We sell parts to people who build their own robot arms and test rigs. They need a high torque metal servo: one powered joint in a case that holds its motor, gearing and control, and that turns to a commanded angle.

1. Volume: 1,500 a year.
2. Torque at 24 V: 6.9 N m rated and 19.6 N m peak. Typical use is 7 kg on a 100 mm lever. The peak may come with that lever at any angle of its travel.
3. Speed: 130 degrees a second at 24 V without load.
4. Travel: 300 degrees under position control. The owner can also set it to turn without end.
5. Free play at the output: less than 1 degree.
6. Size: within 150 x 65 x 130 mm, ready for a lever but without its leads. Mass: below 1 kg.
7. Mounting: customers' frames have four M5 screws on a rectangle of 119 x 32 mm. The output turns about an axis parallel to them.
8. Levers: customers' levers bolt on with four M4 screws on a 34 mm circle or eight M3 screws on a 48 mm circle.
9. Supply: 12 to 24 V DC from units that give 5 A, on two leads with bare ends.
10. Command: a pulse of 0.8 to 2.2 ms or a voltage of 0 to 5 V, through a three-way servo plug of 2.54 mm pitch.
11. Duty: an arm may run into an obstacle and stay blocked until someone notices. The servo must survive this.
12. Environment: dry rooms, with people pulling at the leads now and then.
13. Service: the owner sets speed, travel and kind of input with ordinary hand tools, without disturbing the gearing.

We are an assembly firm with a small workshop. Our suppliers cover machining, gear cutting, grinding, heat treatment, sheet metal, casting, plastic and rubber moulding, printing, fasteners, plating and circuit boards, and we buy standard parts from stock.

# The design

**What 19.6 N m asks of the motor**

130 degrees a second is 21.7 rpm. A brushed 24 V motor of size 545 runs free at 7,000 rpm. With 7 % of that left for drag in the gears, the reduction must be about 300 : 1. With 65 % assumed for five greased meshes, the motor needs 19.6 / (300 x 0.65) = 0.10 N m at stall. The chosen motor gives 0.105 N m at 3.6 A with its winding cold, within the 5 A supply.

The second load case is the lever. At stall, a 100 mm lever pushes sideways on the shaft with 19.6 / 0.1 = 196 N.

**Choices that shape the case**

| Question | Chosen | Alternative, and why it loses |
|---|---|---|
| Reduction | five spur stages | Four equal stages need 4.16 : 1 each. At module 1.25 the output gear has 50 teeth and is 64 mm across, in a 65 mm envelope. |
| | | A worm stage, at about 50 % overall, gives 0.105 x 300 x 0.5 = 16 N m. |
| Motor place | beside the output axis, under the gears | On the output axis, motor and gearing block the shaft's inner end, where the angle sensor belongs. |
| Angle sensor | magnet and Hall chip | A potentiometer has a stop or a dead gap, so endless turning fails. |
| Case | aluminium round the gears, plastic below | Aluminium shells with the same walls weigh about 2.3 times as much and carry no output load. |

The case has four sections on a 55 x 104 mm outline. From the top they are the cover, the ear frame with its gear deck, the middle case and the bottom case. Bearings, gear pins, motor and mounting ears all belong to the two aluminium sections, so output loads never cross plastic.

**Five stages in 18 mm of height**

Every pinion has 12 teeth. The wheels have 43, 42, 35, 37 and 32, which gives 300.8 : 1. Modules rise from 0.5 to 1.25 with the torque. Twelve teeth would be undercut, so the pinions have a profile shift of +0.3 and the wheels -0.3, which keeps the standard centre distances.

Peak torque puts 19.6 / 0.020 = 980 N on the last mesh, over 10 mm of face. The last two stages are therefore case-hardened: 980 / (10 x 1.25) x 4.5 = 350 MPa at the tooth root, against about 600 MPa for 16MnCr5 under reversing load.

The first three wheels pass over each other with 0.5 mm between them. Each compound gear is a wheel pressed on its pinion, and it turns greased on a hardened pin held in deck and cover. Shims and spacers leave 0.2 mm of end play.

Play near the output counts most. The last two stages have their teeth thinned by only 0.025 module. The motor stage gets 0.1, because the motor's nose has play in its seat. Thinning alone gives about 0.3 degrees at the output, and play in pins and bearings adds to it.

**Holding the shaft against a lever**

Two 6000 ball bearings stand 27.8 mm apart, on either side of the output gear. The lever acts about 28 mm above the upper one. In the worst direction:

- upper: 196 x 56 / 27.8 + 1,043 x 11 / 27.8 = 808 N
- lower: 196 x 28.2 / 27.8 + 1,043 x 16.8 / 27.8 = 829 N

Both are below half of the 1.96 kN static rating. With the axis upright, 7 kg at 100 mm also tilts the shaft and adds 6.9 / 0.0278 = 248 N, which still leaves both well under the rating.

The shaft ends at 8 mm with one flat. Torsion there is 0.90 x 19,600 / 4³ = 276 MPa. With up to 180 MPa of bending from the lever it equals about 510 MPa of tension. Even doubled at the flat's corner, that is below the yield of 42CrMo4 at 50 HRC, about 1,400 MPa.

**A lever plate without play**

A disc horn carries both bolt circles. Two M5 screws at 6 kN each draw a steel bar on to the flat and press the shaft into the horn's bore. The flat is 5.3 mm wide, so the bar starts to tip at 12 kN x 2.65 mm = 32 N m, above the peak. The same squeeze keeps the horn on.

**A blocked arm, and heat**

Rated torque takes 3.6 x 6.9 / 20.5 = 1.2 A. The control board limits the current to 3.6 A and cuts it to 1.3 A after 2.5 s of stall, without help from the controller. It goes lower as the deck warms. An aluminium bar leads the bridge driver's heat from the board into the deck. If a falling load lifts the rail over 27.5 V, the board shorts the motor, and the winding takes the energy.

**Pieces and how they are made**

| Piece | Material | Process and what it asks |
|---|---|---|
| Ear frame, top cover | aluminium 6061-T6 | Milled in two set-ups and anodised. The gear train's seats all open toward the gears, so one set-up cuts them. |
| Middle and bottom case | PC-ABS | Moulded in two-plate moulds: 2 mm walls, 0.6 degrees of draft, widest at their common seam. |
| Output shaft | 42CrMo4 | Turned, milled, hardened; seats ground in one holding. |
| Motor pinion, first three wheels, first two pinions | 42CrMo4 | Turned, hobbed, hardened, bores ground. |
| Third and fourth pinion, fourth wheel, output gear | 16MnCr5 | The same, but case-hardened. |
| Disc horn | aluminium 7075-T6 | Turned, reamed, milled, tapped, anodised. |
| Clamp bar | 42CrMo4 | Sawn from tempered flat bar, drilled, blackened. |
| Heat sink | aluminium 6063-T6 | Sawn from flat bar, milled, tapped. |
| Shaft ring | aluminium 6061-T6 | Turned. |
| Grommet | NBR | Pressed in a mould. |
| Case screws | steel C10C | Headed, thread rolled, nickel-plated. |
| Boards | FR4 | Etched, populated, soldered. |

The aluminium sections are milled because castings would still need every bearing and pin seat machined. Motor, bearings, pins, dowels, shims, spacers, key, circlip, magnet, standoffs, connectors, relay and the other screws are bought.

**Leads that people pull**

The five outside leads leave through a rubber grommet trapped in the lower seam. A cable tie behind it takes the pull. The four board connectors differ, so no plug mates fully with another's socket.

**Assembly and service**

1. Press pins, dowels and the lower bearing into the frame. Screw motor and heat sink under the deck.
2. Stack shims and the first three gears. Set in the shaft with its gear, fit circlip and magnet, then add the fourth gear, the spacers and the upper shims.
3. Lower the cover, with its ring and bearing, over shaft and pins, and fit six screws.
4. Hang the sensor board and control board, and plug in motor and sensor.
5. Slide on the middle case, plug in the harness, and close the bottom with six long screws.
6. Store the zero with the shaft's flat in a gauge.

The owner takes off the bottom case to reach trimmers and jumpers. The same screws hold the middle case, which then sits loose on the deck, but the gear chamber stays closed.

**Check against the brief**

1. Volume: met; the processes suit 1,500 a year.
2. Peak torque: 0.105 x 300.8 x 0.65 = 20.5 N m. The margin is 5 % and rests on the assumed efficiency: to be tested. Copper gains 0.39 % of resistance per kelvin, so 12 K of warming uses it up, and a warm motor misses the peak. It needs a winding of lower resistance, and the board a higher limit within the 5 A. In a stall the board allows peak current for 2.5 s. At rated torque the winding makes 1.2² x 6.7 = 10 W, so continuous running is also to be tested.
3. Speed: to be tested. The motor gives 6 x 7,000 / 300.8 = 140 degrees a second before drag in the gears; one wound for 6,500 rpm would give 130, with no margin. The drag may take 0.105 x 9.6 / 139.6 = 0.0072 N m at the motor; if it takes more, the motor must be wound faster.
4. Travel: met in hardware, since nothing blocks the shaft and the sensor reads the whole turn. The 300 degree limit is to be tested with the controller's program.
5. Free play: estimated at 0.7 to 0.85 degrees, to be tested.
6. Size: met, 132 x 58 x 116 mm with the horn on. Mass: estimated at 0.8 to 0.9 kg, to be weighed.
7. Mounting: met, four 5.5 mm holes on 119 x 32 mm.
8. Levers: met, both circles.
9. Supply: met, two leads with bare ends, 3.6 A at most, from units that give 5 A. The torque and speed ratings hold at 24 V only.
10. Command: plug met, three ways at 2.54 mm; one wire takes both inputs, to be tested with the controller's program.
11. Blocked arm: current cutback provided, to be tested hot. At 1.3 A the winding still makes 1.3² x 6.7 = 11 W; its temperature must be worked out from the maker's thermal resistance before release.
12. Environment: met for dry rooms; there is no gasket. The pull on the leads is to be tested.
13. Service: access met, six hexagon socket screws. The settings are to be tested with the controller's program.

Trade-offs, of which only the last is settled:

- There is no brake. Without power, a load can drive the arm down, and a dropping arm can injure someone. A relay on the control board therefore shorts the motor whenever its coil is dead. The coil is fed from the incoming supply ahead of a diode, so a falling arm can't keep it alive, and it lets go below 10 V. Even without friction, 7 kg at 100 mm then sinks at about 140 x 6.9 / (0.105 x 300.8) = 31 degrees a second with the winding cold, and faster with it hot. The buyer must say whether that is allowed; if not, the servo needs a brake.
- There is no hard stop; the controller alone limits travel, and a fault in it can drive the arm past its range. Endless turning rules out a fixed stop inside, so I have to ask whether customers' frames can carry one.
- A single link pinned to the outer bolt circle pushes with 19.6 / 0.024 = 817 N at stall. In the worst direction the upper bearing then sees about 2.1 kN, over its rating. Such linkages need a lower torque or a support of their own. Whether customers build them is still a question for the buyer.
- The case screws clamp long plastic columns, so they are drawn up lightly and rely on a locking patch.

design.py (build123d, millimetres) builds the pieces and their assembly, and ends with product, the parts list, where each made piece names the folder of its shop programs. Its other words: bodies: what moves as one, the first standing still; joins: how the copies of a body hold; joints: a tree, each at 0 in the pose drawn; flexible: thin and springy; couples: gears, screws, belts and cables; cables: drawn only; order: each copy with the way it comes from, and how far; show: about six seconds of the product at work; beside: lies by the product; yearly: how many are made in a year; spec: the ratings, loads, sizes and flows of such a product; drives: what moves each axis; tools: tool points with their payload. Part 1 of 2:

FILE: design.py
"""Robot servo, 200 kg cm at 24 V: a brushed motor, five spur stages and a magnetic angle sensor in a case of four sections.

x runs across the case, y along it toward the shaft end, z up.
"""

import math
from collections import namedtuple

from build123d import *


ON_BASE = (Align.CENTER, Align.CENTER, Align.MIN)
HANGING = (Align.CENTER, Align.CENTER, Align.MAX)
UP, DOWN, OUT, BACK = (0, 0, 1), (0, 0, -1), (0, 1, 0), (0, -1, 0)


def toward(start, angle, distance):
    return (start[0] + distance * math.cos(math.radians(angle)), start[1] + distance * math.sin(math.radians(angle)))


# ---- Case: four sections on one outline
WIDTH, LENGTH, CORNER_R = 55, 104, 3
BOTTOM_H, MIDDLE_H, FRAME_H, COVER_H = 33, 35, 14, 8.5
FRAME_Z = BOTTOM_H + MIDDLE_H
COVER_Z = FRAME_Z + FRAME_H
HEIGHT = 116
OUTPUT = (0, 24)
SCREW_X, SCREW_END_Y, SCREW_MID_Y = 24, 48, 13.5
SCREWS = [(side * SCREW_X, y) for y in (-SCREW_END_Y, SCREW_MID_Y, SCREW_END_Y) for side in (-1, 1)]
M3, M3_CLEAR = 3, 3.4
RECESS_R, RECESS_MOUTH_R = 4.3, 1
LEAD_IN, SEAM_CHAMFER = 0.3, 0.25

# ---- Gear train: 20 degree spur gears, 300.8 : 1
Gear = namedtuple("Gear", "module teeth shift thinning")
PRESSURE_ANGLE = 20
SHIFT = 0.3  # plus on the pinions and minus on the wheels
PINION_TEETH = 12
MODULES = (0.5, 0.6, 0.8, 1, 1.25)
WHEEL_TEETH = (43, 42, 35, 37, 32)
THINNINGS = (0.1, 0.05, 0.05, 0.025, 0.025)  # of each tooth, in modules, for backlash: most at the motor, whose nose has play in its seat, and least at the output
MOTOR_PINION, FIRST_PINION, SECOND_PINION, THIRD_PINION, FOURTH_PINION = (Gear(m, PINION_TEETH, SHIFT, t) for m, t in zip(MODULES, THINNINGS))
FIRST_WHEEL, SECOND_WHEEL, THIRD_WHEEL, FOURTH_WHEEL, OUTPUT_GEAR = (Gear(m, z, -SHIFT, t) for m, z, t in zip(MODULES, WHEEL_TEETH, THINNINGS))
RATIO = math.prod(z / PINION_TEETH for z in WHEEL_TEETH)
BEARINGS_OF_AXLES = (-101.5, -101, -24, 71, 180)  # direction from each axle to the one that drives it, from the output on


def tip_d(gear):
    return gear.module * (gear.teeth + 2 + 2 * gear.shift)


def root_d(gear):
    return gear.module * (gear.teeth - 2.5 + 2 * gear.shift)


def lay_out_train():
    """Each axle's place, and the angle at which its teeth fall into the gaps of the wheel that it drives."""
    places, turns = [OUTPUT], [0]
    for way, module, teeth in zip(BEARINGS_OF_AXLES, MODULES[::-1], WHEEL_TEETH[::-1]):
        places.append(toward(places[-1], way, module * (teeth + PINION_TEETH) / 2))
        turns.append((way + 180 + ((way - turns[-1]) * teeth - 180) / PINION_TEETH) % (360 / PINION_TEETH))
    return places[1:], turns[1:]


(FOURTH, THIRD, SECOND, FIRST, MOTOR), (FOURTH_TURN, THIRD_TURN, SECOND_TURN, FIRST_TURN, MOTOR_TURN) = lay_out_train()
# a compound gear is a wheel pressed on its pinion; it turns greased on a hardened pin, over a shim
Cluster = namedtuple("Cluster", "wheel wheel_w pinion pinion_w seat_d press pin_d")
FIRST_GEAR = Cluster(FIRST_WHEEL, 3, FIRST_PINION, 5.5, seat_d=7, press=0.03, pin_d=3)
SECOND_GEAR = Cluster(SECOND_WHEEL, 3.5, SECOND_PINION, 5.5, seat_d=9, press=0.03, pin_d=3)
THIRD_GEAR = Cluster(THIRD_WHEEL, 4, THIRD_PINION, 6.5, seat_d=11, press=0.04, pin_d=4)
FOURTH_GEAR = Cluster(FOURTH_WHEEL, 6, FOURTH_PINION, 10.5, seat_d=14, press=0.045, pin_d=6)
BORE_PLAY = 0.05  # as ground; the wheel's press fit takes up to 0.017 of it, and the pin's m6 up to 0.012
PIN_L, PIN_PRESS, PIN_SLIP = 30, 0.01, 0.03  # ISO 8734, tight in the deck and free in the cover
SHIM_T, SHIM_WIDENING = 0.5, 2  # DIN 988: twice as wide as its pin
END_PLAY, WHEEL_GAP = 0.2, 0.5
SLEEVE_D, SLEEVE_BORE = 6, 3.2  # a spacer keeps each of the two short gears down
MOTOR_PINION_W, MOTOR_PINION_PRESS, MOTOR_PINION_GAP = 5, 0.02, 0.8  # on the 1/8 inch motor shaft
OUTPUT_GEAR_W, OUTPUT_SEAT_D = 10, 12
UNDERCUT_W, TOOTH_CHAMFER = 0.5, 0.3


def gear_height(cluster):
    return cluster.wheel_w + cluster.pinion_w


# ---- Ear frame with the gear deck: z = 0 is the underside of the ears
OVER_EARS, EAR_T, EAR_R = 132, 5, 4
EAR_HOLE_D, EAR_HOLE_CHAMFER = 5.5, 0.4  # clearance for M5, ISO 273
EAR_HOLES = [(x, y) for y in (-59.5, 59.5) for x in (-16, 16)]
RIB_W, RIB_ROOT_R, RIB_BEVEL = 5, 4, 5.5
DECK_DROP, DECK_T = 9, 5
DECK_FLOOR = DECK_T - DECK_DROP
DECK_Z = FRAME_Z - DECK_DROP
SPIGOT_W, SPIGOT_L, SPIGOT_R, SPIGOT_NOTCH_R, SPIGOT_BLEND_R = 49.8, 98.8, 15, 3.9, 2  # locates the middle case
CHAMBER_W, CHAMBER_L, CHAMBER_R, CHAMBER_BOSS_R, CHAMBER_BLEND_R = 47.8, 96.6, 18, 4.8, 4.5
WHEEL_ROOM = 0.6  # round the tips of the two wheels that reach into the wall
FIRST_LEVEL = DECK_FLOOR + SHIM_T  # the gears' undersides: each wheel passes over the one before
SECOND_LEVEL = FIRST_LEVEL + FIRST_GEAR.wheel_w + WHEEL_GAP
THIRD_LEVEL = SECOND_LEVEL + SECOND_GEAR.wheel_w + WHEEL_GAP
TRAIN_TOP = THIRD_LEVEL + gear_height(THIRD_GEAR)
FOURTH_LEVEL = TRAIN_TOP - gear_height(FOURTH_GEAR)
SECOND_POST_TOP, THIRD_POST_TOP, FOURTH_POST_TOP = (level - SHIM_T for level in (SECOND_LEVEL, THIRD_LEVEL, FOURTH_LEVEL))
SMALL_POST_D, THIRD_POST_D, FOURTH_POST_D = 7, 8, 12  # round the pins, in deck and cover
DOWEL_D, DOWEL_L, DOWEL_IN_COVER, DOWEL_HOLE_SPARE = 3, 8, 3, 1
DOWEL_PRESS = 0.02  # tight in the frame and free in the cover
DOWELS = [(-18.5, -48.5), (18.5, 48.5)]
BEARING_BORE, BEARING_D, BEARING_W = 10, 26, 8  # ball bearing 6000, static rating 1.96 kN
BEARING_INNER_D, BEARING_SHIELD_D = 15.1, 15.7
BEARING_SEAT_D, BEARING_SHOULDER_D = BEARING_D - 0.01, 21  # M7; the shoulder touches the outer ring only
LOWER_BEARING_Z = DECK_FLOOR - BEARING_W
DECK_BOSS_D, DECK_BOSS_BLEND_R, DECK_BOSS_END = 31, 3.5, LOWER_BEARING_Z - 1.5  # under the deck, round the lower bearing
SENSOR_POST_W, SENSOR_POST_RUN, SENSOR_POST_END = 7, 4, DECK_BOSS_END - 5  # two posts carry the sensor board
PEG_D, PEG_H, PEG_X = 2.9, 1.5, 13.5  # their pegs centre the chip under the magnet
THREAD_DEPTH, CORE_DEPTH = 6, 8  # of the blind M3 holes

# ---- Top cover: z = 0 is its underside
RECESS_DEPTH, EDGE_CHAMFER = 3, 0.5
STEPS = ((40, 2.5), (29, 2))  # diameter and height of the two round steps
BOSS_TOP = COVER_H + sum(high for _, high in STEPS)
PANEL_Y, PANEL_W, PANEL_L, PANEL_H, PANEL_CHAMFER = -24, 48, 17, 1, 0.3
PANEL_BULGE_FOOT, PANEL_BULGE_TOP, PANEL_BULGE_L, PANEL_CORNER_R, PANEL_BLEND_R = 26, 13, 29, 0.8, 5
CEILING = TRAIN_TOP + SHIM_T + END_PLAY - FRAME_H  # the faces of the posts and of the bearing's boss
POCKET_DEPTH, COVER_BOSS_D = 4.5, 30
PIN_TOP = PIN_L - DECK_DROP - FRAME_H  # each pin is pressed in until it is flush under the deck
PIN_HEADROOM, REAMER_SHORT = 0.7, 0.5
RING_D, RING_BORE, RING_PLAY = 15, 8.2, 0.1
RING_H, RING_FLANGE_T, RING_RELIEF_DEPTH = 3.2, 1.2, 0.3
RING_Z = BOSS_TOP - RING_H
UPPER_BEARING_Z = RING_Z - BEARING_W

# ---- Output shaft: z = 0 is the underside of the ears
SHAFT_D, SHAFT_CHAMFER, FLAT_ACROSS, FLAT_L = 8, 0.5, 7, 16
SHAFT_TOP = HEIGHT - FRAME_Z
G6_UNDER = 0.01  # the bearings and the horn slide on
SHAFT_TAIL_L, COLLAR_D, NECK_D = 2.3, 14, 11.5
SHAFT_END = LOWER_BEARING_Z - SHAFT_TAIL_L
SHAFT_SEAT_TOP = FOURTH_LEVEL + OUTPUT_GEAR_W
UPPER_SHOULDER, JOURNAL_TOP = FRAME_H + UPPER_BEARING_Z - END_PLAY, FRAME_H + RING_Z
OUTPUT_PRESS = 0.04
KEY_W, KEY_L, KEY_IN_SHAFT, KEY_IN_HUB = 4, 8, 2.5, 1.8  # DIN 6885 A
KEYWAY_R = 0.5  # spares the hardened hub a sharp corner
KEY_Z = FOURTH_LEVEL + OUTPUT_GEAR_W / 2
CIRCLIP_T, CIRCLIP_GROOVE_D, CIRCLIP_GROOVE_W = 1, 9.6, 1.1  # DIN 471 for 10 mm
CIRCLIP_BACK, CIRCLIP_LUG_H, CIRCLIP_LUG_W, CIRCLIP_GAP, CIRCLIP_HOLE_D = 1.8, 3.3, 3, 2.4, 1.5
MAGNET_D, MAGNET_T, MAGNET_SEAT_D, MAGNET_SEAT_DEPTH = 6, 2.5, 6.1, 1.2  # it stands half out, since steel round it draws off its field

# ---- Moulded shells: both are widest at their common seam
WALL, DRAFT = 2, 0.6
SHELL_BOSS_R, SHELL_BLEND_R = 3.3, 1
SLOPE_Y, SLOPE_ANGLE = 18, 8  # the bottom rises toward the cable end
FOOT_RECESS, FOOT_RECESS_ON_SLOPE = 2, 5.5  # heights at which the lower screw heads bear
LIP_T, LIP_H, LIP_PLAY = 0.9, 1.5, 0.15
SIDE_LIPS, FRONT_LIPS, BACK_LIPS = [(-42, 8), (19, 42)], [(-18, 18)], [(-18, -11), (11, 18)]  # from, to
FLOOR_RIB_T, FLOOR_RIB_H, FLOOR_RIB_DRAFT = 1.2, 2.5, 2
NOTCH_W, NOTCH_H, NOTCH_DRAFT = 17, 7, 3  # for the grommet
GROMMET_LIP, GROMMET_FLANGE_T, GROMMET_NOSE_T, GROMMET_R = 1.5, 1.5, 2.5, 1.5
GROMMET_SQUEEZE, GROMMET_GRIP, GROMMET_LEAD_IN = 0.8, 0.1, 0.7  # the middle case presses the neck down, and the groove grips the wall
LEAD_GRIP = 0.4  # the opening is smaller than the leads
TIE_W, TIE_T, TIE_HEAD_L, TIE_HEAD_W, TIE_HEAD_H = 2.5, 1, 5, 4.7, 3.6  # a cable tie behind the grommet takes a pull on the leads
EXIT_Z = BOTTOM_H - NOTCH_H / 2

# ---- Motor: can size 545, z = 0 is its front
CAN_D, CAN_L, CAN_EDGE_R, CAN_CAP_L, CAN_CAP_D = 35.8, 50, 0.9, 7, 34.8
CAN_NOSE_D, CAN_NOSE_H, CAN_TAIL_H, CAN_NOSE_SEAT_D = 13, 4.5, 3, 13.1
CAN_VENT_W, CAN_VENT_H, CAN_VENT_DEPTH = 12.5, 12, 2
MOTOR_SHAFT_D, MOTOR_SHAFT_L, MOTOR_SCREW_R, MOTOR_THREAD_DEPTH = 3.175, 12, 12.5, 4
TAB_R, TAB_W, TAB_T, TAB_L = 11.8, 3.6, 0.4, 6
MOTOR_CLOCK = 145
MOTOR_SCREWS = [toward(MOTOR, MOTOR_CLOCK, side * MOTOR_SCREW_R) for side in (1, -1)]
VOLTS, MOTOR_RPM, MOTOR_STALL, STALL_AMPS = 24, 7000, 0.105, 3.6  # stall torque in N m
SUNK_HEAD_D = 6.72  # ISO 10642 M3

# ---- Boards and their mounts
BOARD_T, BOARD_R, BOARD_HOLE_D = 1.6, 2, 3.2
SENSOR_W, SENSOR_L, SENSOR_SCREW_X, PEG_HOLE_D = 45, 14, 18.5, 3
SENSOR_SCREWS, PEGS = ([(side * x, OUTPUT[1]) for side in (-1, 1)] for x in (SENSOR_SCREW_X, PEG_X))
SENSOR_Z = FRAME_Z + SENSOR_POST_END - BOARD_T
SENSOR_PADS_X, SENSOR_PAD_PITCH = -8, 3.6
STANDOFF_L, STANDOFF_AF, STANDOFF_STUD_L, STANDOFF_UNDERCUT_L = 20, 5.5, 6, 0.75
STANDOFFS = [(-14, 43), (14, 43)]
BOARD_W, BOARD_L, BOARD_Y = 39, 48, 24
BOARD_BACK_Z = DECK_Z - STANDOFF_L  # the control board hangs with its parts downward
BOARD_FACE_Z = BOARD_BACK_Z - BOARD_T
SINK_W, SINK_T, SINK_Y, SINK_SCREW_X, SINK_THREAD_L = 40, 8, 4, 16, 8
SINK_RELIEF_W, SINK_RELIEF_DEPTH = 25, 0.3  # keeps the sink off the board's tracks
SINK_SCREWS = [(side * SINK_SCREW_X, SINK_Y) for side in (-1, 1)]
PAD_W, PAD_L, PAD_T, PAD_PLAY, PAD_ROOM_DEPTH, PAD_ROOM_R = 21, 6, 1, 0.2, 0.8, 1.6
Connector = namedtuple("Connector", "place turn ways pitch width pin_d hole_d depth base_h pin_h mated_h")
VH = {"pin_d": 1.14, "hole_d": 1.7, "depth": 7.5, "base_h": 3.2, "pin_h": 10.9, "mated_h": 16.5}  # JST VH, 10 A
PH = {"pin_d": 0.5, "hole_d": 0.75, "depth": 3.5, "base_h": 1.5, "pin_h": 6, "mated_h": 8}  # JST PH, 2 A
SUPPLY_SOCKET = Connector((0, 14), turn=0, ways=2, pitch=7.92, width=11.8, **VH)
MOTOR_SOCKET = Connector((-12, 14), turn=0, ways=2, pitch=3.96, width=7.9, **VH)
COMMAND_SOCKET = Connector((0, 30), turn=90, ways=3, pitch=2, width=7.9, **PH)
SENSOR_SOCKET = Connector((-16, 33), turn=90, ways=4, pitch=2, width=9.9, **PH)
CONNECTOR_TAIL, CONNECTOR_KEY_T = 3.2, 1
RELAY_AT, RELAY_W, RELAY_L, RELAY_H = (14, 23.5), 5, 28, 15  # shorts the motor when the supply fails

# ---- Leads
POWER_WIRE_D, SIGNAL_WIRE_D, MOTOR_WIRE_D, SENSOR_WIRE_D, BARE_WIRE_D = 2.8, 1.3, 1.6, 1, 1.4
POWER_WIRE_X = (POWER_WIRE_D + SIGNAL_WIRE_D) / 2  # in the grommet the thin wires stand over each other, between the heavy ones
BEND = 3.1  # least radius of a lead, in diameters
PLUG_L, PLUG_W, PLUG_T, PLUG_PITCH, PLUG_KEY = 14.5, 7.9, 2.7, 2.54, 0.6  # three-way servo plug
PLUG_GRIP_L, PLUG_GRIP_PROUD = 5, 0.4
PLUG_WINDOW_L, PLUG_WINDOW_W, PLUG_WINDOW_DEPTH, PLUG_MOUTH, PLUG_MOUTH_DEPTH = 3, 1.6, 0.5, 1, 6
PLUG_AT = (69, 21)

# ---- Disc horn, which comes loose with the servo: z = 0 is the end of its hub
HORN_D, HORN_T, HORN_HOLE_CHAMFER = 58, 4, 0.3
HORN_HUB_D, HORN_HUB_H = 26, 10.5
HORN_INNER_R, HORN_INNER_HOLES, HORN_INNER_THREAD = 17, 4, 4
HORN_OUTER_R, HORN_OUTER_HOLES, HORN_OUTER_THREAD, HORN_OUTER_START = 24, 8, 3, 22.5
# two M5 screws, at 6 kN each, draw a steel bar on to the shaft's flat, and so the shaft into the hub's bore
CLAMP_L, CLAMP_H, CLAMP_T, CLAMP_SCREW_Y, CLAMP_DRAW = 26, 10, 8, 8.5, 0.5
HUB_FACE = FLAT_ACROSS - SHAFT_D / 2 - CLAMP_DRAW  # the hub is cut back behind the flat, so that the bar bears on the shaft alone
CLAMP_SCREWS = [(side * CLAMP_SCREW_Y, CLAMP_H / 2) for side in (-1, 1)]  # (y, z)
HORN_AT = (-46, 78)

# ---- Screws
BUTTON_HEAD_D, BUTTON_HEAD_H, BUTTON_RIM_H, BUTTON_TOP_D, BUTTON_DOME_R = 5.7, 1.65, 0.3, 2.6, 3  # ISO 7380 M3
M5, M5_CLEAR, CAP_HEAD_D = 5, 5.5, 8.5  # ISO 4762 M5
KEY_AF_M3, KEY_AF_M5, SOCKET_DEPTH = 2, 4, 1.1
COVER_SCREW_L, MOTOR_SCREW_L, SINK_SCREW_L, BOARD_SCREW_L, CLAMP_SCREW_L = 10, 8, 10, 6, 16
M3_PITCH = 0.5
CASE_SCREW_L, CASE_THREAD_L, CASE_SHANK_D, UNDER_HEAD_R = 70.5, 12, M3 - 0.65 * M3_PITCH, 0.2  # through both shells into the frame


# ---------------------------------------------------------------- outlines

def tooth_gaps(gear):
    """The gaps between involute teeth, each flank drawn as two arcs; a tooth stands on +x."""
    angle = math.radians(PRESSURE_ANGLE)
    pitch_r = gear.module * gear.teeth / 2
    base_r, root_r = pitch_r * math.cos(angle), root_d(gear) / 2
    half_tooth = gear.module * (math.pi / 2 + 2 * gear.shift * math.tan(angle) - gear.thinning) / (2 * pitch_r) + math.tan(angle) - angle
    low, high = max(base_r * 1.001, root_r + 0.4 * gear.module), tip_d(gear) / 2 + 0.1 * gear.module
    radii = [low + (high - low) * (k / 4) ** 1.5 for k in range(5)]
    rolls = [math.acos(base_r / r) for r in radii]
    flank = [toward((0, 0), math.degrees(math.pi / gear.teeth - half_tooth + math.tan(a) - a), r) for r, a in zip(radii, rolls)]
    other = [(x, -y) for x, y in flank]
    with BuildSketch() as gap:
        with BuildLine():
            for side in (flank, other):
                ThreePointArc(*side[:3])
                ThreePointArc(*side[2:])
            ThreePointArc(flank[-1], (high, 0), other[-1])
            ThreePointArc(other[0], (root_r, 0), flank[0])
        make_face()
    with BuildSketch() as gaps:
        with PolarLocations(0, gear.teeth, start_angle=180 / gear.teeth):
            add(gap.sketch)
    return gaps.sketch


def half_section(points):
    """The section of a turned piece, from its (radius, z) corners."""
    with BuildSketch(Plane.XZ) as section:
        with BuildLine():
            Polyline(*points, close=True)
        make_face()
    return section.sketch


def near_screws(sketch, reach):
    return [v for v in sketch.vertices() if any(math.dist((v.X, v.Y), place) < reach for place in SCREWS)]


def screw_bays(radius, places=SCREWS):
    """The room round each case screw, open toward the nearest edges."""
    with BuildSketch() as bays:
        for x, y in places:
            reach = 2 * radius
            along = math.copysign(reach, y) if abs(y) == SCREW_END_Y else 0
            with Locations((x + math.copysign(reach, x) / 2, y + along / 2)):
                if along:
                    RectangleRounded(2 * radius + reach, 2 * radius + reach, radius)
                else:
                    SlotOverall(2 * radius + reach, 2 * radius)
    return bays.sketch


def notched_outline(width, length, corner_r, notch_r, blend_r):
    """A rounded rectangle that gives way to the two middle screws."""
    with BuildSketch() as outline:
        RectangleRounded(width, length, corner_r)
        with Locations((-SCREW_X, SCREW_MID_Y), (SCREW_X, SCREW_MID_Y)):
            Circle(notch_r, mode=Mode.SUBTRACT)
        fillet([v for v in near_screws(outline, notch_r + 0.1) if abs(v.X) > width / 2 - 0.01], blend_r)
    return outline.sketch


def chamber_outline():
    return notched_outline(CHAMBER_W, CHAMBER_L, CHAMBER_R, CHAMBER_BOSS_R, CHAMBER_BLEND_R)


def spigot_outline():
    return notched_outline(SPIGOT_W, SPIGOT_L, SPIGOT_R, SPIGOT_NOTCH_R, SPIGOT_BLEND_R)


def deck_boss_outline():
    """Under the deck: the boss of the lower bearing, with a foot for each post of the sensor board."""
    with BuildSketch() as boss:
        with Locations(OUTPUT):
            Circle(DECK_BOSS_D / 2)
            SlotCenterToCenter(2 * SENSOR_SCREW_X, SENSOR_POST_W)
        fillet([v for v in boss.vertices() if abs(v.X) < DECK_BOSS_D / 2 and abs(v.Y - OUTPUT[1]) < SENSOR_POST_W], DECK_BOSS_BLEND_R)
    return boss.sketch


def sensor_posts_outline():
    with BuildSketch() as posts:
        with Locations(OUTPUT):
            with GridLocations(2 * SENSOR_SCREW_X - SENSOR_POST_RUN, 0, 2, 1):
                SlotCenterToCenter(SENSOR_POST_RUN, SENSOR_POST_W)
    return posts.sketch


def ribbed_outline():
    """The frame above the ears: the case's outline with a rib at each end."""
    with BuildSketch() as outline:
        RectangleRounded(WIDTH, LENGTH, CORNER_R)
        Rectangle(RIB_W, OVER_EARS)
        fillet([v for v in outline.vertices() if abs(v.X) < RIB_W and abs(v.Y) < OVER_EARS / 2 - 1], RIB_ROOT_R)
    return outline.sketch


def cover_top_outline():
    bays = screw_bays(RECESS_R)
    with BuildSketch() as outline:
        RectangleRounded(WIDTH, LENGTH, CORNER_R)
        add(bays, mode=Mode.SUBTRACT)
        fillet([v for v in outline.vertices() if abs(v.X) > WIDTH / 2 - 0.01 or abs(v.Y) > LENGTH / 2 - 0.01], RECESS_MOUTH_R)
    return outline.sketch


def panel_outline():
    quarter = [(PANEL_W / 2, PANEL_L / 2), (PANEL_BULGE_FOOT / 2, PANEL_L / 2), (PANEL_BULGE_TOP / 2, PANEL_BULGE_L / 2)]
    half = quarter + [(-x, y) for x, y in quarter[::-1]]
    with BuildSketch() as outline:
        Polygon(*[(x, PANEL_Y + y) for x, y in half], *[(-x, PANEL_Y - y) for x, y in half], align=None)
        hollow = [v for v in outline.vertices() if abs(abs(v.X) - PANEL_BULGE_FOOT / 2) < 0.01]
        sharp = [(v.X, v.Y) for v in outline.vertices() if v not in hollow]
        fillet(hollow, PANEL_BLEND_R)
        fillet([v for v in outline.vertices() if any(math.dist((v.X, v.Y), p) < 0.01 for p in sharp)], PANEL_CORNER_R)
    return outline.sketch


def shell_room_outline():
    """The inside of both shells at their seam, with the six screw bosses."""
    bosses = screw_bays(SHELL_BOSS_R)
    with BuildSketch() as room:
        Rectangle(WIDTH - 2 * WALL, LENGTH - 2 * WALL)
        add(bosses, mode=Mode.SUBTRACT)
        fillet([v for v in room.vertices() if abs(v.X) > WIDTH / 2 - WALL - 0.01 or abs(v.Y) > LENGTH / 2 - WALL - 0.01], SHELL_BLEND_R)
    return room.sketch


def lip_outline(play):
    """The lips on the bottom case's rim, or with play their rebates in the middle case."""
    across, along = WIDTH / 2 - WALL + LIP_T / 2, LENGTH / 2 - WALL + LIP_T / 2
    with BuildSketch() as lips:
        for start, end in SIDE_LIPS:
            with Locations((-across, (start + end) / 2), (across, (start + end) / 2)):
                Rectangle(LIP_T + 2 * play, end - start + 4 * play)
        for y, spans in ((-along, FRONT_LIPS), (along, BACK_LIPS)):
            for start, end in spans:
                with Locations(((start + end) / 2, y)):
                    Rectangle(end - start + 4 * play, LIP_T + 2 * play)
    return lips.sketch


def notch_outline(proud=0):
    """The grommet's notch, about the axis of the leads, or its neck, which stands proud of it."""
    lean, top = NOTCH_H * math.tan(math.radians(NOTCH_DRAFT)), NOTCH_H / 2 + proud
    with BuildSketch() as notch:
        Polygon((NOTCH_W / 2, top), (-NOTCH_W / 2, top), (lean - NOTCH_W / 2, -NOTCH_H / 2), (NOTCH_W / 2 - lean, -NOTCH_H / 2), align=None)
        fillet(notch.vertices().group_by(Axis.Y)[0], GROMMET_R)
    return notch.sketch


def under_slope(rise):
    """Side view of all that lies under the sloping part of the bottom, lifted by rise."""
    run = LENGTH - SLOPE_Y
    climb = math.tan(math.radians(SLOPE_ANGLE))
    with BuildSketch(Plane.YZ) as wedge:
        Polygon((SLOPE_Y - 1 / climb, rise - 1), (LENGTH, rise - 1), (LENGTH, rise + run * climb), align=None)
    return wedge.sketch


def foot_recess(place):
    return FOOT_RECESS_ON_SLOPE if place[1] > SLOPE_Y else FOOT_RECESS


def cored_hole(height):
    """A screw's way through a moulded boss: two core pins meet at half height."""
    mouth = M3_CLEAR / 2 + height / 2 * math.tan(math.radians(DRAFT))
    section = half_section([(0, 0), (mouth, 0), (M3_CLEAR / 2, height / 2), (mouth, height), (0, height)])
    with BuildPart() as hole:
        revolve(section, Axis.Z)
    return hole.part


def bore(diameter, depth, lead_in=LEAD_IN):
    """A flat-bottomed hole with its lead-in, from z = 0 downward."""
    section = half_section([(0, 0), (diameter / 2 + lead_in, 0), (diameter / 2, -lead_in), (diameter / 2, -depth), (0, -depth)])
    with BuildPart() as hole:
        revolve(section, Axis.Z)
    return hole.part


# ---------------------------------------------------------------- case

# place, gear, and the top and diameter of the post round each gear's pin
GEAR_PINS = [(FIRST, FIRST_GEAR, DECK_FLOOR, SMALL_POST_D), (SECOND, SECOND_GEAR, SECOND_POST_TOP, SMALL_POST_D),
             (THIRD, THIRD_GEAR, THIRD_POST_TOP, THIRD_POST_D), (FOURTH, FOURTH_GEAR, FOURTH_POST_TOP, FOURTH_POST_D)]
# place, diameter, mouth and floor of each reamed hole; those of the gear pins go through the deck
DECK_SEATS = [(place, gear.pin_d - PIN_PRESS, top, -DECK_DROP - 3 * REAMER_SHORT) for place, gear, top, _ in GEAR_PINS]
DECK_SEATS += [(place, DOWEL_D - DOWEL_PRESS, FRAME_H, FRAME_H + DOWEL_IN_COVER - DOWEL_L - DOWEL_HOLE_SPARE) for place in DOWELS]
COVER_SEATS = [(place, gear.pin_d + PIN_SLIP, CEILING, PIN_TOP + PIN_HEADROOM) for place, gear, _, _ in GEAR_PINS]
COVER_SEATS += [(place, DOWEL_D + PIN_SLIP, 0, DOWEL_IN_COVER + DOWEL_HOLE_SPARE) for place in DOWELS]
COVER_ISLANDS = [(OUTPUT, COVER_BOSS_D), *[(place, post_d) for place, _, _, post_d in GEAR_PINS]]
WHEEL_RELIEFS = [(THIRD, tip_d(THIRD_WHEEL) / 2 + WHEEL_ROOM), (FOURTH, tip_d(FOURTH_WHEEL) / 2 + WHEEL_ROOM)]


def make_top_cover():
    top, panel, chamber = cover_top_outline(), panel_outline(), chamber_outline()
    holes = [((*OUTPUT, CEILING), bore(BEARING_SEAT_D, RING_Z + RING_FLANGE_T - CEILING))]
    holes += [((*place, mouth), bore(d, floor - mouth)) for place, d, mouth, floor in COVER_SEATS]
    with BuildPart() as cover:
        with BuildSketch():
            RectangleRounded(WIDTH, LENGTH, CORNER_R)
        extrude(amount=COVER_H - RECESS_DEPTH)
        chamfer(cover.edges().group_by(Axis.Z)[0], SEAM_CHAMFER)
        with BuildSketch(Plane.XY.offset(COVER_H - RECESS_DEPTH)):
            add(top)
        extrude(amount=RECESS_DEPTH)
        chamfer(cover.edges().group_by(Axis.Z)[-1], EDGE_CHAMFER)
        # raised name panel
        with BuildSketch(Plane.XY.offset(COVER_H)):
            add(panel)
        extrude(amount=PANEL_H)
        chamfer(cover.edges().group_by(Axis.Z)[-1], PANEL_CHAMFER)
        # stepped boss round the shaft
        level = COVER_H
        for diameter, high in STEPS:
            with Locations((*OUTPUT, level)):
                Cylinder(diameter / 2, high, align=ON_BASE)
            chamfer(cover.edges().group_by(Axis.Z)[-1], EDGE_CHAMFER)
            level += high
        # gear chamber, with the bearing's boss and a post for each pin
        with BuildSketch():
            add(chamber)
            place, radius = WHEEL_RELIEFS[-1]
            with Locations(place):
                Circle(radius)
        extrude(amount=POCKET_DEPTH, mode=Mode.SUBTRACT)
        for place, diameter in COVER_ISLANDS:
            with Locations((*place, CEILING)):
                Cylinder(diameter / 2, POCKET_DEPTH - CEILING, align=ON_BASE)
        # bearing seat, pin seats and dowel holes
        for place, hole in holes:
            with Locations(Location(place, (180, 0, 0))):
                add(hole, mode=Mode.SUBTRACT)
        with Locations(OUTPUT):
            Hole(RING_D / 2)
        with Locations(*SCREWS):
            Hole(M3_CLEAR / 2)
    return cover.part


def make_ear_frame():
    ribbed, spigot, chamber, boss, posts = ribbed_outline(), spigot_outline(), chamber_outline(), deck_boss_outline(), sensor_posts_outline()
    holes = [((*OUTPUT, DECK_FLOOR), bore(BEARING_SEAT_D, BEARING_W))]
    holes += [((*place, mouth), bore(d, mouth - floor)) for place, d, mouth, floor in DECK_SEATS]
    with BuildPart() as frame:
        with BuildSketch():
            RectangleRounded(WIDTH, OVER_EARS, EAR_R)
        extrude(amount=EAR_T)
        chamfer(frame.edges().group_by(Axis.Z)[0], SEAM_CHAMFER)
        with BuildSketch(Plane.XY.offset(EAR_T)):
            add(ribbed)
        extrude(amount=FRAME_H - EAR_T)
        chamfer([e for e in frame.edges().group_by(Axis.Z)[-1] if abs(e.center().Y) > OVER_EARS / 2 - 0.01], RIB_BEVEL)
        chamfer([e for e in frame.edges().group_by(Axis.Z)[-1] if abs(e.center().Y) < OVER_EARS / 2 - RIB_BEVEL - 0.01], SEAM_CHAMFER)
        with Locations(*[(*place, EAR_T) for place in EAR_HOLES]):
            CounterSinkHole(EAR_HOLE_D / 2, EAR_HOLE_D / 2 + EAR_HOLE_CHAMFER, EAR_T, 90)
        # the deck hangs in the middle case
        extrude(spigot, DECK_DROP, dir=DOWN)
        chamfer(frame.edges().group_by(Axis.Z)[0], EDGE_CHAMFER)
        # under it the bearing's boss, and the sensor board's posts with their pegs
        extrude(boss, -DECK_BOSS_END, dir=DOWN)
        extrude(posts, -SENSOR_POST_END, dir=DOWN)
        with Locations(*[(*place, SENSOR_POST_END) for place in PEGS]):
            Cylinder(PEG_D / 2, PEG_H, align=HANGING)
        chamfer(frame.edges().group_by(Axis.Z)[0], LEAD_IN)
        # gear chamber
        with BuildSketch(Plane.XY.offset(DECK_FLOOR)):
            add(chamber)
        extrude(amount=FRAME_H - DECK_FLOOR, mode=Mode.SUBTRACT)
        with BuildSketch(Plane.XY.offset(THIRD_POST_TOP)):
            for place, radius in WHEEL_RELIEFS:
                with Locations(place):
                    Circle(radius)
        extrude(amount=FRAME_H, mode=Mode.SUBTRACT)
        # posts that set the gears' heights
        for place, _, top, diameter in GEAR_PINS[1:]:
            with Locations((*place, DECK_FLOOR)):
                Cylinder(diameter / 2, top - DECK_FLOOR, align=ON_BASE)
        # bearing seat, pin holes and dowel holes
        for place, hole in holes:
            with Locations(place):
                add(hole, mode=Mode.SUBTRACT)
        with Locations(OUTPUT):
            Hole(BEARING_SHOULDER_D / 2)
        # the 545 motor's nose and its two M3 screws, 25 apart
        with Locations(MOTOR):
            Hole(CAN_NOSE_SEAT_D / 2)
        with Locations(Location((*MOTOR, -DECK_DROP), (180, 0, 0))):
            CounterSinkHole(CAN_NOSE_SEAT_D / 2, CAN_NOSE_SEAT_D / 2 + EDGE_CHAMFER, DECK_T, 90)
        with Locations(*[(*place, DECK_FLOOR) for place in MOTOR_SCREWS + SINK_SCREWS]):
            CounterSinkHole(M3_CLEAR / 2, SUNK_HEAD_D / 2, DECK_T, 90)
        # M3 threads for the case screws, the standoffs and the sensor board
        with Locations(*SCREWS, *STANDOFFS):
            Hole(M3 / 2)
        with Locations(*[(*place, SENSOR_POST_END) for place in SENSOR_SCREWS]):
            Cylinder(M3 / 2, THREAD_DEPTH, align=ON_BASE, mode=Mode.SUBTRACT)
            Cylinder((M3 - M3_PITCH) / 2, CORE_DEPTH, align=ON_BASE, mode=Mode.SUBTRACT)
    return frame.part


def drafted(outline, height):
    """The outline drawn up from z = 0, leaning in by the mould's draft."""
    with BuildPart() as prism:
        extrude(outline, height, dir=UP)
        draft([f for f in prism.faces() if abs(f.normal_at().Z) < 0.01], Plane.XY, DRAFT)
    return prism.part


def make_middle_case():
    room, rebates, hole = drafted(shell_room_outline(), MIDDLE_H), lip_outline(LIP_PLAY), cored_hole(MIDDLE_H)
    with BuildPart() as shell:
        with BuildSketch():
            RectangleRounded(WIDTH, LENGTH, CORNER_R)
        extrude(amount=MIDDLE_H, taper=DRAFT)
        add(room, mode=Mode.SUBTRACT)
        extrude(rebates, LIP_H + 2 * LIP_PLAY, dir=UP, mode=Mode.SUBTRACT)
        with Locations(*SCREWS):
            add(hole, mode=Mode.SUBTRACT)
    return shell.part


def make_bottom_case():
    rim = Location((0, 0, BOTTOM_H), (0, 180, 0))
    inside, outside = drafted(shell_room_outline(), BOTTOM_H - WALL), drafted(RectangleRounded(WIDTH, LENGTH, CORNER_R), BOTTOM_H)
    lips, notch, floor, slope = lip_outline(0), notch_outline(), under_slope(WALL), under_slope(0)
    feet = [(place, foot_recess(place), screw_bays(RECESS_R, [place]), screw_bays(RECESS_R + WALL, [place]), cored_hole(BOTTOM_H - foot_recess(place))) for place in SCREWS]
    with BuildPart() as room:
        with Locations(rim):
            add(inside)
        extrude(floor, WIDTH, both=True, mode=Mode.SUBTRACT)
        for _, depth, _, backing, _ in feet:
            extrude(backing, depth + WALL, dir=UP, mode=Mode.SUBTRACT)
        # a rib ties the middle bosses
        with BuildSketch(Plane.XY.offset(WALL)):
            with Locations((0, SCREW_MID_Y)):
                Rectangle(WIDTH, FLOOR_RIB_T)
        extrude(amount=FLOOR_RIB_H, taper=FLOOR_RIB_DRAFT, mode=Mode.SUBTRACT)
    with BuildPart() as shell:
        with Locations(rim):
            add(outside)
        extrude(slope, WIDTH, both=True, mode=Mode.SUBTRACT)
        add(room.part, mode=Mode.SUBTRACT)
        for place, depth, recess, _, hole in feet:
            extrude(recess, depth, dir=UP, mode=Mode.SUBTRACT)
            with Locations((*place, depth)):
                add(hole, mode=Mode.SUBTRACT)
        with BuildSketch(Plane.XY.offset(BOTTOM_H)):
            add(lips)
        extrude(amount=LIP_H)
        with BuildSketch(Plane((0, LENGTH / 2, EXIT_Z), x_dir=(1, 0, 0), z_dir=(0, -1, 0))):
            add(notch)
        extrude(amount=2 * WALL, both=True, mode=Mode.SUBTRACT)
    return shell.part


def bundle_outline(spare=0):
    """Round the five leads where they leave the case."""
    with BuildSketch() as bundle:
        RectangleRounded(2 * POWER_WIRE_X + POWER_WIRE_D + spare, 3 * SIGNAL_WIRE_D + spare, (POWER_WIRE_D + spare) / 2 + LEAD_GRIP)
    return bundle.sketch


def make_grommet():
    """Grips the leads and the wall, and is trapped in the lower seam; y = 0 is the outside of the end wall."""
    neck, opening = notch_outline(GROMMET_SQUEEZE), bundle_outline(-LEAD_GRIP)
    neck_l = WALL - GROMMET_GRIP
    with BuildPart() as grommet:
        for start, amount in ((0, -GROMMET_NOSE_T), (neck_l, GROMMET_FLANGE_T)):
            with BuildSketch(Plane.XZ.offset(start)):
                with Locations((0, GROMMET_SQUEEZE / 2)):
                    RectangleRounded(NOTCH_W + 2 * GROMMET_LIP, NOTCH_H + GROMMET_SQUEEZE + 2 * GROMMET_LIP, GROMMET_R)
            extrude(amount=amount)
        # the flanges lead the walls into the groove
        chamfer(grommet.edges().filter_by_position(Axis.Y, -neck_l - 0.01, 0.01), GROMMET_LEAD_IN)
        with BuildSketch(Plane.XZ):
            add(neck)
        extrude(amount=neck_l)
        with BuildSketch(Plane.XZ):
            add(opening)
        extrude(amount=NOTCH_H, both=True, mode=Mode.SUBTRACT)
    return grommet.part


def button_headed(shank):
    """A screw with the head of ISO 7380 M3, from the (radius, z) corners of its shank."""
    with BuildPart() as screw:
        with BuildSketch(Plane.XZ):
            with BuildLine():
                Polyline((BUTTON_TOP_D / 2, BUTTON_HEAD_H), (0, BUTTON_HEAD_H), *shank, (BUTTON_HEAD_D / 2, 0), (BUTTON_HEAD_D / 2, BUTTON_RIM_H))
                RadiusArc((BUTTON_TOP_D / 2, BUTTON_HEAD_H), (BUTTON_HEAD_D / 2, BUTTON_RIM_H), BUTTON_DOME_R)
            make_face()
        revolve(axis=Axis.Z)
        with BuildSketch(Plane.XY.offset(BUTTON_HEAD_H)):
            RegularPolygon(KEY_AF_M3 / 2, 6, major_radius=False)
        extrude(amount=-SOCKET_DEPTH, mode=Mode.SUBTRACT)
    return screw.part


def make_case_screw():
    """Longer than ISO 7380 goes in M3; its shank stays at the size of the thread's blank."""
    shank, run_out = CASE_SHANK_D / 2, CASE_THREAD_L - CASE_SCREW_L
    plain = button_headed([(0, -CASE_SCREW_L), (M3 / 2 - LEAD_IN, -CASE_SCREW_L), (M3 / 2, LEAD_IN - CASE_SCREW_L), (M3 / 2, run_out), (shank, run_out), (shank, 0)])
    with BuildPart() as screw:
        add(plain)
        fillet([e for e in screw.edges().filter_by(GeomType.CIRCLE).filter_by_position(Axis.Z, -0.01, 0.01) if e.radius < M3 / 2], UNDER_HEAD_R)
    return screw.part


# ---------------------------------------------------------------- output

def shaft_profile(stock=0):
    """(radius, z) along the outside, from the magnet's end to the top; stock is what is left on the ground faces."""
    end, journal, seat = ((d / 2 + stock) for d in (SHAFT_D - G6_UNDER, BEARING_BORE - G6_UNDER, OUTPUT_SEAT_D + OUTPUT_PRESS))
    cone, c = (BEARING_BORE - SHAFT_D) / 2, LEAD_IN + stock
    return [(journal - c, SHAFT_END), (journal, SHAFT_END + c), (journal, DECK_FLOOR), (COLLAR_D / 2, DECK_FLOOR), (COLLAR_D / 2, FOURTH_LEVEL),
            (seat, FOURTH_LEVEL), (seat, SHAFT_SEAT_TOP - stock), (NECK_D / 2, SHAFT_SEAT_TOP + cone), (NECK_D / 2, UPPER_SHOULDER),
            (journal, UPPER_SHOULDER), (journal, JOURNAL_TOP - cone - stock), (end, JOURNAL_TOP - stock),
            (end, SHAFT_TOP - SHAFT_CHAMFER - stock), (end - SHAFT_CHAMFER - stock, SHAFT_TOP)]


def make_output_shaft():
    section = half_section([(0, SHAFT_END), *shaft_profile(), (0, SHAFT_TOP)])
    magnet_seat = bore(MAGNET_SEAT_D, MAGNET_SEAT_DEPTH, END_PLAY)
    with BuildPart() as shaft:
        revolve(section, Axis.Z)
        # the flat for the horn
        with Locations((FLAT_ACROSS - SHAFT_D / 2, 0, SHAFT_TOP - FLAT_L)):
            Box(SHAFT_D, SHAFT_D, FLAT_L, align=(Align.MIN, Align.CENTER, Align.MIN), mode=Mode.SUBTRACT)
        # keyway, DIN 6885
        with BuildSketch(Plane.YZ.offset(OUTPUT_SEAT_D / 2 - KEY_IN_SHAFT)):
            with Locations((0, KEY_Z)):
                SlotOverall(KEY_L, KEY_W, rotation=90)
        extrude(amount=KEY_W, mode=Mode.SUBTRACT)
        # circlip groove, DIN 471
        with BuildSketch(Plane.XY.offset(LOWER_BEARING_Z)):
            Circle(BEARING_BORE)
            Circle(CIRCLIP_GROOVE_D / 2, mode=Mode.SUBTRACT)
        extrude(amount=-CIRCLIP_GROOVE_W, mode=Mode.SUBTRACT)
        with Locations(Location((0, 0, SHAFT_END), (180, 0, 0))):
            add(magnet_seat, mode=Mode.SUBTRACT)
    return shaft.part


def make_shaft_ring():
    """Closes the cover round the shaft; the upper bearing's outer ring holds it by its flange."""
    flange, neck = (BEARING_D - RING_PLAY) / 2, (RING_D - RING_PLAY) / 2
    section = half_section([(RING_BORE / 2, RING_RELIEF_DEPTH), (BEARING_SHOULDER_D / 2, RING_RELIEF_DEPTH), (BEARING_SHOULDER_D / 2 + RING_RELIEF_DEPTH, 0), (flange, 0),
                            (flange, RING_FLANGE_T), (neck, RING_FLANGE_T), (neck, RING_H - END_PLAY), (neck - END_PLAY, RING_H),
                            (RING_BORE / 2 + LEAD_IN, RING_H), (RING_BORE / 2, RING_H - LEAD_IN)])
    with BuildPart() as ring:
        revolve(section, Axis.Z)
    return ring.part


def make_disc_horn():
    top, bore_r = HORN_HUB_H + HORN_T, SHAFT_D / 2
    with BuildPart() as horn:
        Cylinder(HORN_HUB_D / 2, HORN_HUB_H, align=ON_BASE)
        with Locations((0, 0, HORN_HUB_H)):
            Cylinder(HORN_D / 2, HORN_T, align=ON_BASE)
        Hole(bore_r)
        chamfer([e for e in horn.edges().filter_by(GeomType.CIRCLE) if e.radius > HORN_HUB_D or abs(e.center().Z - HORN_HUB_H) > 0.01], EDGE_CHAMFER)
        with Locations((0, 0, top)):
            with PolarLocations(HORN_INNER_R, HORN_INNER_HOLES):
                CounterSinkHole(HORN_INNER_THREAD / 2, HORN_INNER_THREAD / 2 + HORN_HOLE_CHAMFER, HORN_T, 90)
            with PolarLocations(HORN_OUTER_R, HORN_OUTER_HOLES, HORN_OUTER_START):
                CounterSinkHole(HORN_OUTER_THREAD / 2, HORN_OUTER_THREAD / 2 + HORN_HOLE_CHAMFER, HORN_T, 90)
        # the face for the clamp bar and its two M5 threads
        with Locations((HUB_FACE, 0)):
            Box(HORN_HUB_D, HORN_HUB_D, HORN_HUB_H, align=(Align.MIN, Align.CENTER, Align.MIN), mode=Mode.SUBTRACT)
        with BuildSketch(Plane.YZ.offset(HUB_FACE)):
            with Locations(*CLAMP_SCREWS):
                Circle(M5 / 2)
        extrude(amount=-HORN_HUB_D, mode=Mode.SUBTRACT)
    return horn.part


def make_clamp_bar():
    """x = 0 bears on the shaft's flat."""
    with BuildPart() as bar:
        with BuildSketch(Plane.YZ):
            Rectangle(CLAMP_L, CLAMP_H, align=(Align.CENTER, Align.MIN))
            with Locations(*CLAMP_SCREWS):
                Circle(M5_CLEAR / 2, mode=Mode.SUBTRACT)
        extrude(amount=CLAMP_T)
    return bar.part


# ---------------------------------------------------------------- gears

def wheel_blank(gear, width, bore_d):
    """(radius, z) corners of a turned wheel."""
    tip, hole, c = tip_d(gear) / 2, bore_d / 2, TOOTH_CHAMFER
    return [(hole + c, 0), (tip - c, 0), (tip, c), (tip, width - c), (tip - c, width), (hole + c, width), (hole, width - c), (hole, c)]


def pinion_blank(cluster):
    """(radius, z) corners of a turned pinion. The teeth run on through its collar, where their ground stumps are the wheel's press seat; behind it lies an undercut."""
    tip, seat, neck = tip_d(cluster.pinion) / 2, (cluster.seat_d + cluster.press) / 2, root_d(cluster.pinion) / 2 - 0.1
    hole, width, top, c = (cluster.pin_d + BORE_PLAY) / 2, cluster.pinion_w, gear_height(cluster), TOOTH_CHAMFER
    return [(hole + c, 0), (tip - c, 0), (tip, c), (tip, width), (neck, width), (neck, width + UNDERCUT_W), (seat, width + UNDERCUT_W),
            (seat, top - c), (seat - c, top), (hole + c, top), (hole, top - c), (hole, c)]


def hobbed(blank, gear):
    section, gaps = half_section(blank), tooth_gaps(gear)
    with BuildPart() as part:
        revolve(section, Axis.Z)
        extrude(gaps, max(z for _, z in blank), dir=UP, mode=Mode.SUBTRACT)
    return part.part


MOTOR_PINION_BLANK = wheel_blank(MOTOR_PINION, MOTOR_PINION_W, MOTOR_SHAFT_D - MOTOR_PINION_PRESS)
OUTPUT_GEAR_BLANK = wheel_blank(OUTPUT_GEAR, OUTPUT_GEAR_W, OUTPUT_SEAT_D)


def pinion_of(cluster):
    return hobbed(pinion_blank(cluster), cluster.pinion)


def wheel_of(cluster):
    return hobbed(wheel_blank(cluster.wheel, cluster.wheel_w, cluster.seat_d), cluster.wheel)


def make_motor_pinion():
    return hobbed(MOTOR_PINION_BLANK, MOTOR_PINION)


def make_first_pinion():
    return pinion_of(FIRST_GEAR)


def make_first_wheel():
    return wheel_of(FIRST_GEAR)


def make_second_pinion():
    return pinion_of(SECOND_GEAR)


def make_second_wheel():
    return wheel_of(SECOND_GEAR)


def make_third_pinion():
    return pinion_of(THIRD_GEAR)


def make_third_wheel():
    return wheel_of(THIRD_GEAR)


def make_fourth_pinion():
    return pinion_of(FOURTH_GEAR)


def make_fourth_wheel():
    return wheel_of(FOURTH_GEAR)


def make_output_gear():
    toothed = hobbed(OUTPUT_GEAR_BLANK, OUTPUT_GEAR)
    with BuildPart() as gear:
        add(toothed)
        # keyway, DIN 6885
        with BuildSketch():
            RectangleRounded(OUTPUT_SEAT_D / 2 + KEY_IN_HUB, KEY_W, KEYWAY_R, align=(Align.MIN, Align.CENTER))
        extrude(amount=OUTPUT_GEAR_W, mode=Mode.SUBTRACT)
    return gear.part


# ---------------------------------------------------------------- boards

def on_board(place):
    """A place in the servo, in the coordinates of the control board, which hangs face down."""
    return (-place[0], place[1] - BOARD_Y)


SOCKETS = {"Supply": SUPPLY_SOCKET, "Motor": MOTOR_SOCKET, "Command": COMMAND_SOCKET, "Sensor": SENSOR_SOCKET}


def row(count, pitch):
    return [(k - (count - 1) / 2) * pitch for k in range(count)]


def pin_places(connector):
    return [toward(connector.place, connector.turn, step) for step in row(connector.ways, connector.pitch)]

def make_control_board():
    with BuildPart() as board:
        with BuildSketch():
            RectangleRounded(BOARD_W, BOARD_L, BOARD_R)
        extrude(amount=BOARD_T)
        with Locations(*map(on_board, SINK_SCREWS + STANDOFFS)):
            Hole(BOARD_HOLE_D / 2)
        for connector in SOCKETS.values():
            with Locations(*map(on_board, pin_places(connector))):
                Hole(connector.hole_d / 2)
    return board.part


def make_sensor_board():
    with BuildPart() as board:
        with BuildSketch():
            RectangleRounded(SENSOR_W, SENSOR_L, BOARD_R)
        extrude(amount=BOARD_T)
        with GridLocations(2 * SENSOR_SCREW_X, 0, 2, 1):
            Hole(BOARD_HOLE_D / 2)
        with GridLocations(2 * PEG_X, 0, 2, 1):
            Hole(PEG_HOLE_D / 2)
    return board.part


def make_heat_sink():
    """Carries one end of the control board and leads the bridge's heat into the deck; z = 0 bears on the board."""
    with BuildPart() as sink:
        Box(SINK_W, SINK_T, STANDOFF_L, align=ON_BASE)
        Box(SINK_RELIEF_W, SINK_T, SINK_RELIEF_DEPTH, align=ON_BASE, mode=Mode.SUBTRACT)
        with BuildSketch():
            RectangleRounded(PAD_W + 2 * PAD_PLAY, PAD_L + 2 * PAD_PLAY, PAD_ROOM_R)
        extrude(amount=PAD_ROOM_DEPTH, mode=Mode.SUBTRACT)
        # M3 from both ends, for the board's screws and those in the deck
        with GridLocations(2 * SINK_SCREW_X, 0, 2, 1):
            Hole((M3 - M3_PITCH) / 2)
            with Locations((0, 0, 0), (0, 0, STANDOFF_L - SINK_THREAD_L)):
                Cylinder(M3 / 2, SINK_THREAD_L, align=ON_BASE, mode=Mode.SUBTRACT)
    return sink.part


# ---------------------------------------------------------------- bought parts

def make_motor():
    with BuildPart() as motor:
        Cylinder(CAN_D / 2, CAN_L - CAN_CAP_L, align=HANGING)
        fillet(motor.edges().group_by(Axis.Z)[-1], CAN_EDGE_R)
        Cylinder(CAN_CAP_D / 2, CAN_L, align=HANGING)
        Cylinder(CAN_NOSE_D / 2, CAN_NOSE_H, align=ON_BASE)
        Hole(MOTOR_SHAFT_D / 2 + 0.02, CAN_NOSE_H + 1)
        with Locations((0, 0, -CAN_L)):
            Cylinder(CAN_NOSE_D / 2, CAN_TAIL_H, align=HANGING)
            with GridLocations(2 * TAB_R, 0, 2, 1):
                Box(TAB_T, TAB_W, TAB_L, align=HANGING)
        with GridLocations(2 * MOTOR_SCREW_R, 0, 2, 1):
            Hole(M3 / 2, MOTOR_THREAD_DEPTH)
        with Locations((0, CAN_D / 2, -CAN_VENT_H), (0, -CAN_D / 2, -CAN_VENT_H)):
            Box(CAN_VENT_W, 2 * CAN_VENT_DEPTH, CAN_VENT_H, mode=Mode.SUBTRACT)
    return motor.part


def make_motor_shaft():
    inside = CAN_NOSE_H + 0.9
    with BuildPart() as shaft:
        with Locations((0, 0, -inside)):
            Cylinder(MOTOR_SHAFT_D / 2, MOTOR_SHAFT_L + inside, align=ON_BASE)
        chamfer(shaft.edges().group_by(Axis.Z)[-1], END_PLAY)
    return shaft.part


def make_sleeve(inside, outside, length):
    with BuildPart() as sleeve:
        Cylinder(outside / 2, length, align=ON_BASE)
        Hole(inside / 2)
    return sleeve.part


def make_bearing_outer_ring():
    with BuildPart() as ring:
        Cylinder(BEARING_D / 2, BEARING_W, align=ON_BASE)
        chamfer(ring.edges().filter_by(GeomType.CIRCLE), LEAD_IN)
        Hole(BEARING_SHIELD_D / 2)
    return ring.part


def make_pin(diameter, length):
    with BuildPart() as pin:
        Cylinder(diameter / 2, length, align=ON_BASE)
        chamfer(pin.edges().filter_by(GeomType.CIRCLE), END_PLAY)
    return pin.part


def make_standoff():
    with BuildPart() as standoff:
        Cylinder(0.59 * STANDOFF_AF, STANDOFF_L, align=ON_BASE)
        chamfer(standoff.edges().filter_by(GeomType.CIRCLE), 0.08 * STANDOFF_AF)
        with BuildSketch():
            RegularPolygon(STANDOFF_AF / 2, 6, major_radius=False, rotation=30)
        extrude(amount=STANDOFF_L, mode=Mode.INTERSECT)
        Cylinder(M3 / 2 - 0.65 * M3_PITCH, STANDOFF_UNDERCUT_L, align=HANGING)
        with Locations((0, 0, -STANDOFF_STUD_L)):
            Cylinder(M3 / 2, STANDOFF_STUD_L - STANDOFF_UNDERCUT_L, align=ON_BASE)
        chamfer(standoff.edges().group_by(Axis.Z)[0], LEAD_IN)
        with Locations((0, 0, STANDOFF_L)):
            Hole(M3 / 2, THREAD_DEPTH)
    return standoff.part


def make_cable_tie():
    """Drawn tight round the leads, which run along y, with its tail cut off."""
    outside, inside = bundle_outline(2 * TIE_T), bundle_outline()
    with BuildPart() as tie:
        with BuildSketch(Plane.XZ):
            add(outside)
            add(inside, mode=Mode.SUBTRACT)
        extrude(amount=TIE_W)
        with Locations((0, 0, (3 * SIGNAL_WIRE_D + TIE_T) / 2)):
            Box(TIE_HEAD_L, TIE_HEAD_W, TIE_HEAD_H, align=(Align.CENTER, Align.MAX, Align.MIN))
    return tie.part


def make_key():
    with BuildPart() as key:
        with BuildSketch():
            SlotOverall(KEY_L, KEY_W)
        extrude(amount=KEY_W)
        chamfer(key.edges().group_by(Axis.Z)[0] + key.edges().group_by(Axis.Z)[-1], END_PLAY)
    return key.part


def make_circlip():
    inner = CIRCLIP_GROOVE_D / 2
    across = (CIRCLIP_GAP + CIRCLIP_LUG_W) / 2
    down = math.sqrt((inner + CIRCLIP_LUG_H - CIRCLIP_HOLE_D) ** 2 - across**2)
    with BuildPart() as ring:
        with BuildSketch():
            with Locations((0, 0.2 * CIRCLIP_BACK)):
                Circle(inner + 0.8 * CIRCLIP_BACK)
            with Locations((-across, -0.6 * inner), (across, -0.6 * inner)):
                Rectangle(CIRCLIP_LUG_W, inner + CIRCLIP_LUG_H, align=(Align.CENTER, Align.MAX))
            Circle(inner + CIRCLIP_LUG_H, mode=Mode.INTERSECT)
            Circle(inner, mode=Mode.SUBTRACT)
            Rectangle(CIRCLIP_GAP, inner + 2 * CIRCLIP_LUG_H, align=(Align.CENTER, Align.MAX), mode=Mode.SUBTRACT)
            with Locations((-across, -down), (across, -down)):
                Circle(CIRCLIP_HOLE_D / 2, mode=Mode.SUBTRACT)
        extrude(amount=CIRCLIP_T)
    return ring.part


def with_hex_socket(points, across_flats, depth):
    section, top = half_section(points), max(z for _, z in points)
    with BuildPart() as screw:
        revolve(section, Axis.Z)
        with BuildSketch(Plane.XY.offset(top)):
            RegularPolygon(across_flats / 2, 6, major_radius=False)
        extrude(amount=-depth, mode=Mode.SUBTRACT)
    return screw.part


def make_button_screw(length):
    return button_headed([(0, -length), (M3 / 2 - LEAD_IN, -length), (M3 / 2, LEAD_IN - length), (M3 / 2, 0)])


def make_sunk_screw(length):
    head, r = SUNK_HEAD_D / 2, M3 / 2
    return with_hex_socket([(0, 0), (head, 0), (r, r - head), (r, LEAD_IN - length), (r - LEAD_IN, -length), (0, -length)], KEY_AF_M3, SOCKET_DEPTH)


def make_clamp_screw():
    head, r, c = CAP_HEAD_D / 2, M5 / 2, EDGE_CHAMFER
    return with_hex_socket([(0, M5), (head - c, M5), (head, M5 - c), (head, 0), (r, 0), (r, c - CLAMP_SCREW_L), (r - c, -CLAMP_SCREW_L), (0, -CLAMP_SCREW_L)], KEY_AF_M5, r)


def make_thermal_pad():
    with BuildPart() as pad:
        with BuildSketch():
            RectangleRounded(PAD_W, PAD_L, PAD_ROOM_R)
        extrude(amount=PAD_T)
    return pad.part


def make_socket(connector):
    """An upright header; its latch wall stands on one side, so the plug goes on one way only."""
    with BuildPart() as socket:
        Box(connector.width, connector.depth, connector.base_h, align=ON_BASE)
        with Locations((0, -(connector.depth + CONNECTOR_KEY_T) / 2)):
            Box(connector.width, CONNECTOR_KEY_T, connector.pin_h, align=ON_BASE)
        with Locations(*[(x, 0, -CONNECTOR_TAIL) for x in row(connector.ways, connector.pitch)]):
            Cylinder(connector.pin_d / 2, CONNECTOR_TAIL + connector.pin_h, align=ON_BASE)
    return socket.part


def make_plug(connector):
    with BuildPart() as plug:
        with Locations((0, 0, connector.base_h)):
            Box(connector.width, connector.depth, connector.mated_h - connector.base_h, align=ON_BASE)
        chamfer(plug.edges().group_by(Axis.Z)[0], LEAD_IN)
        with Locations(*[(x, 0) for x in row(connector.ways, connector.pitch)]):
            Cylinder(connector.pin_d / 2, connector.pin_h + LEAD_IN, align=ON_BASE, mode=Mode.SUBTRACT)
    return plug.part


def make_relay():
    """Stands on the control board; its pins are left out."""
    with BuildPart() as relay:
        Box(RELAY_W, RELAY_L, RELAY_H, align=ON_BASE)
        chamfer(relay.edges().group_by(Axis.Z)[-1], LEAD_IN)
    return relay.part
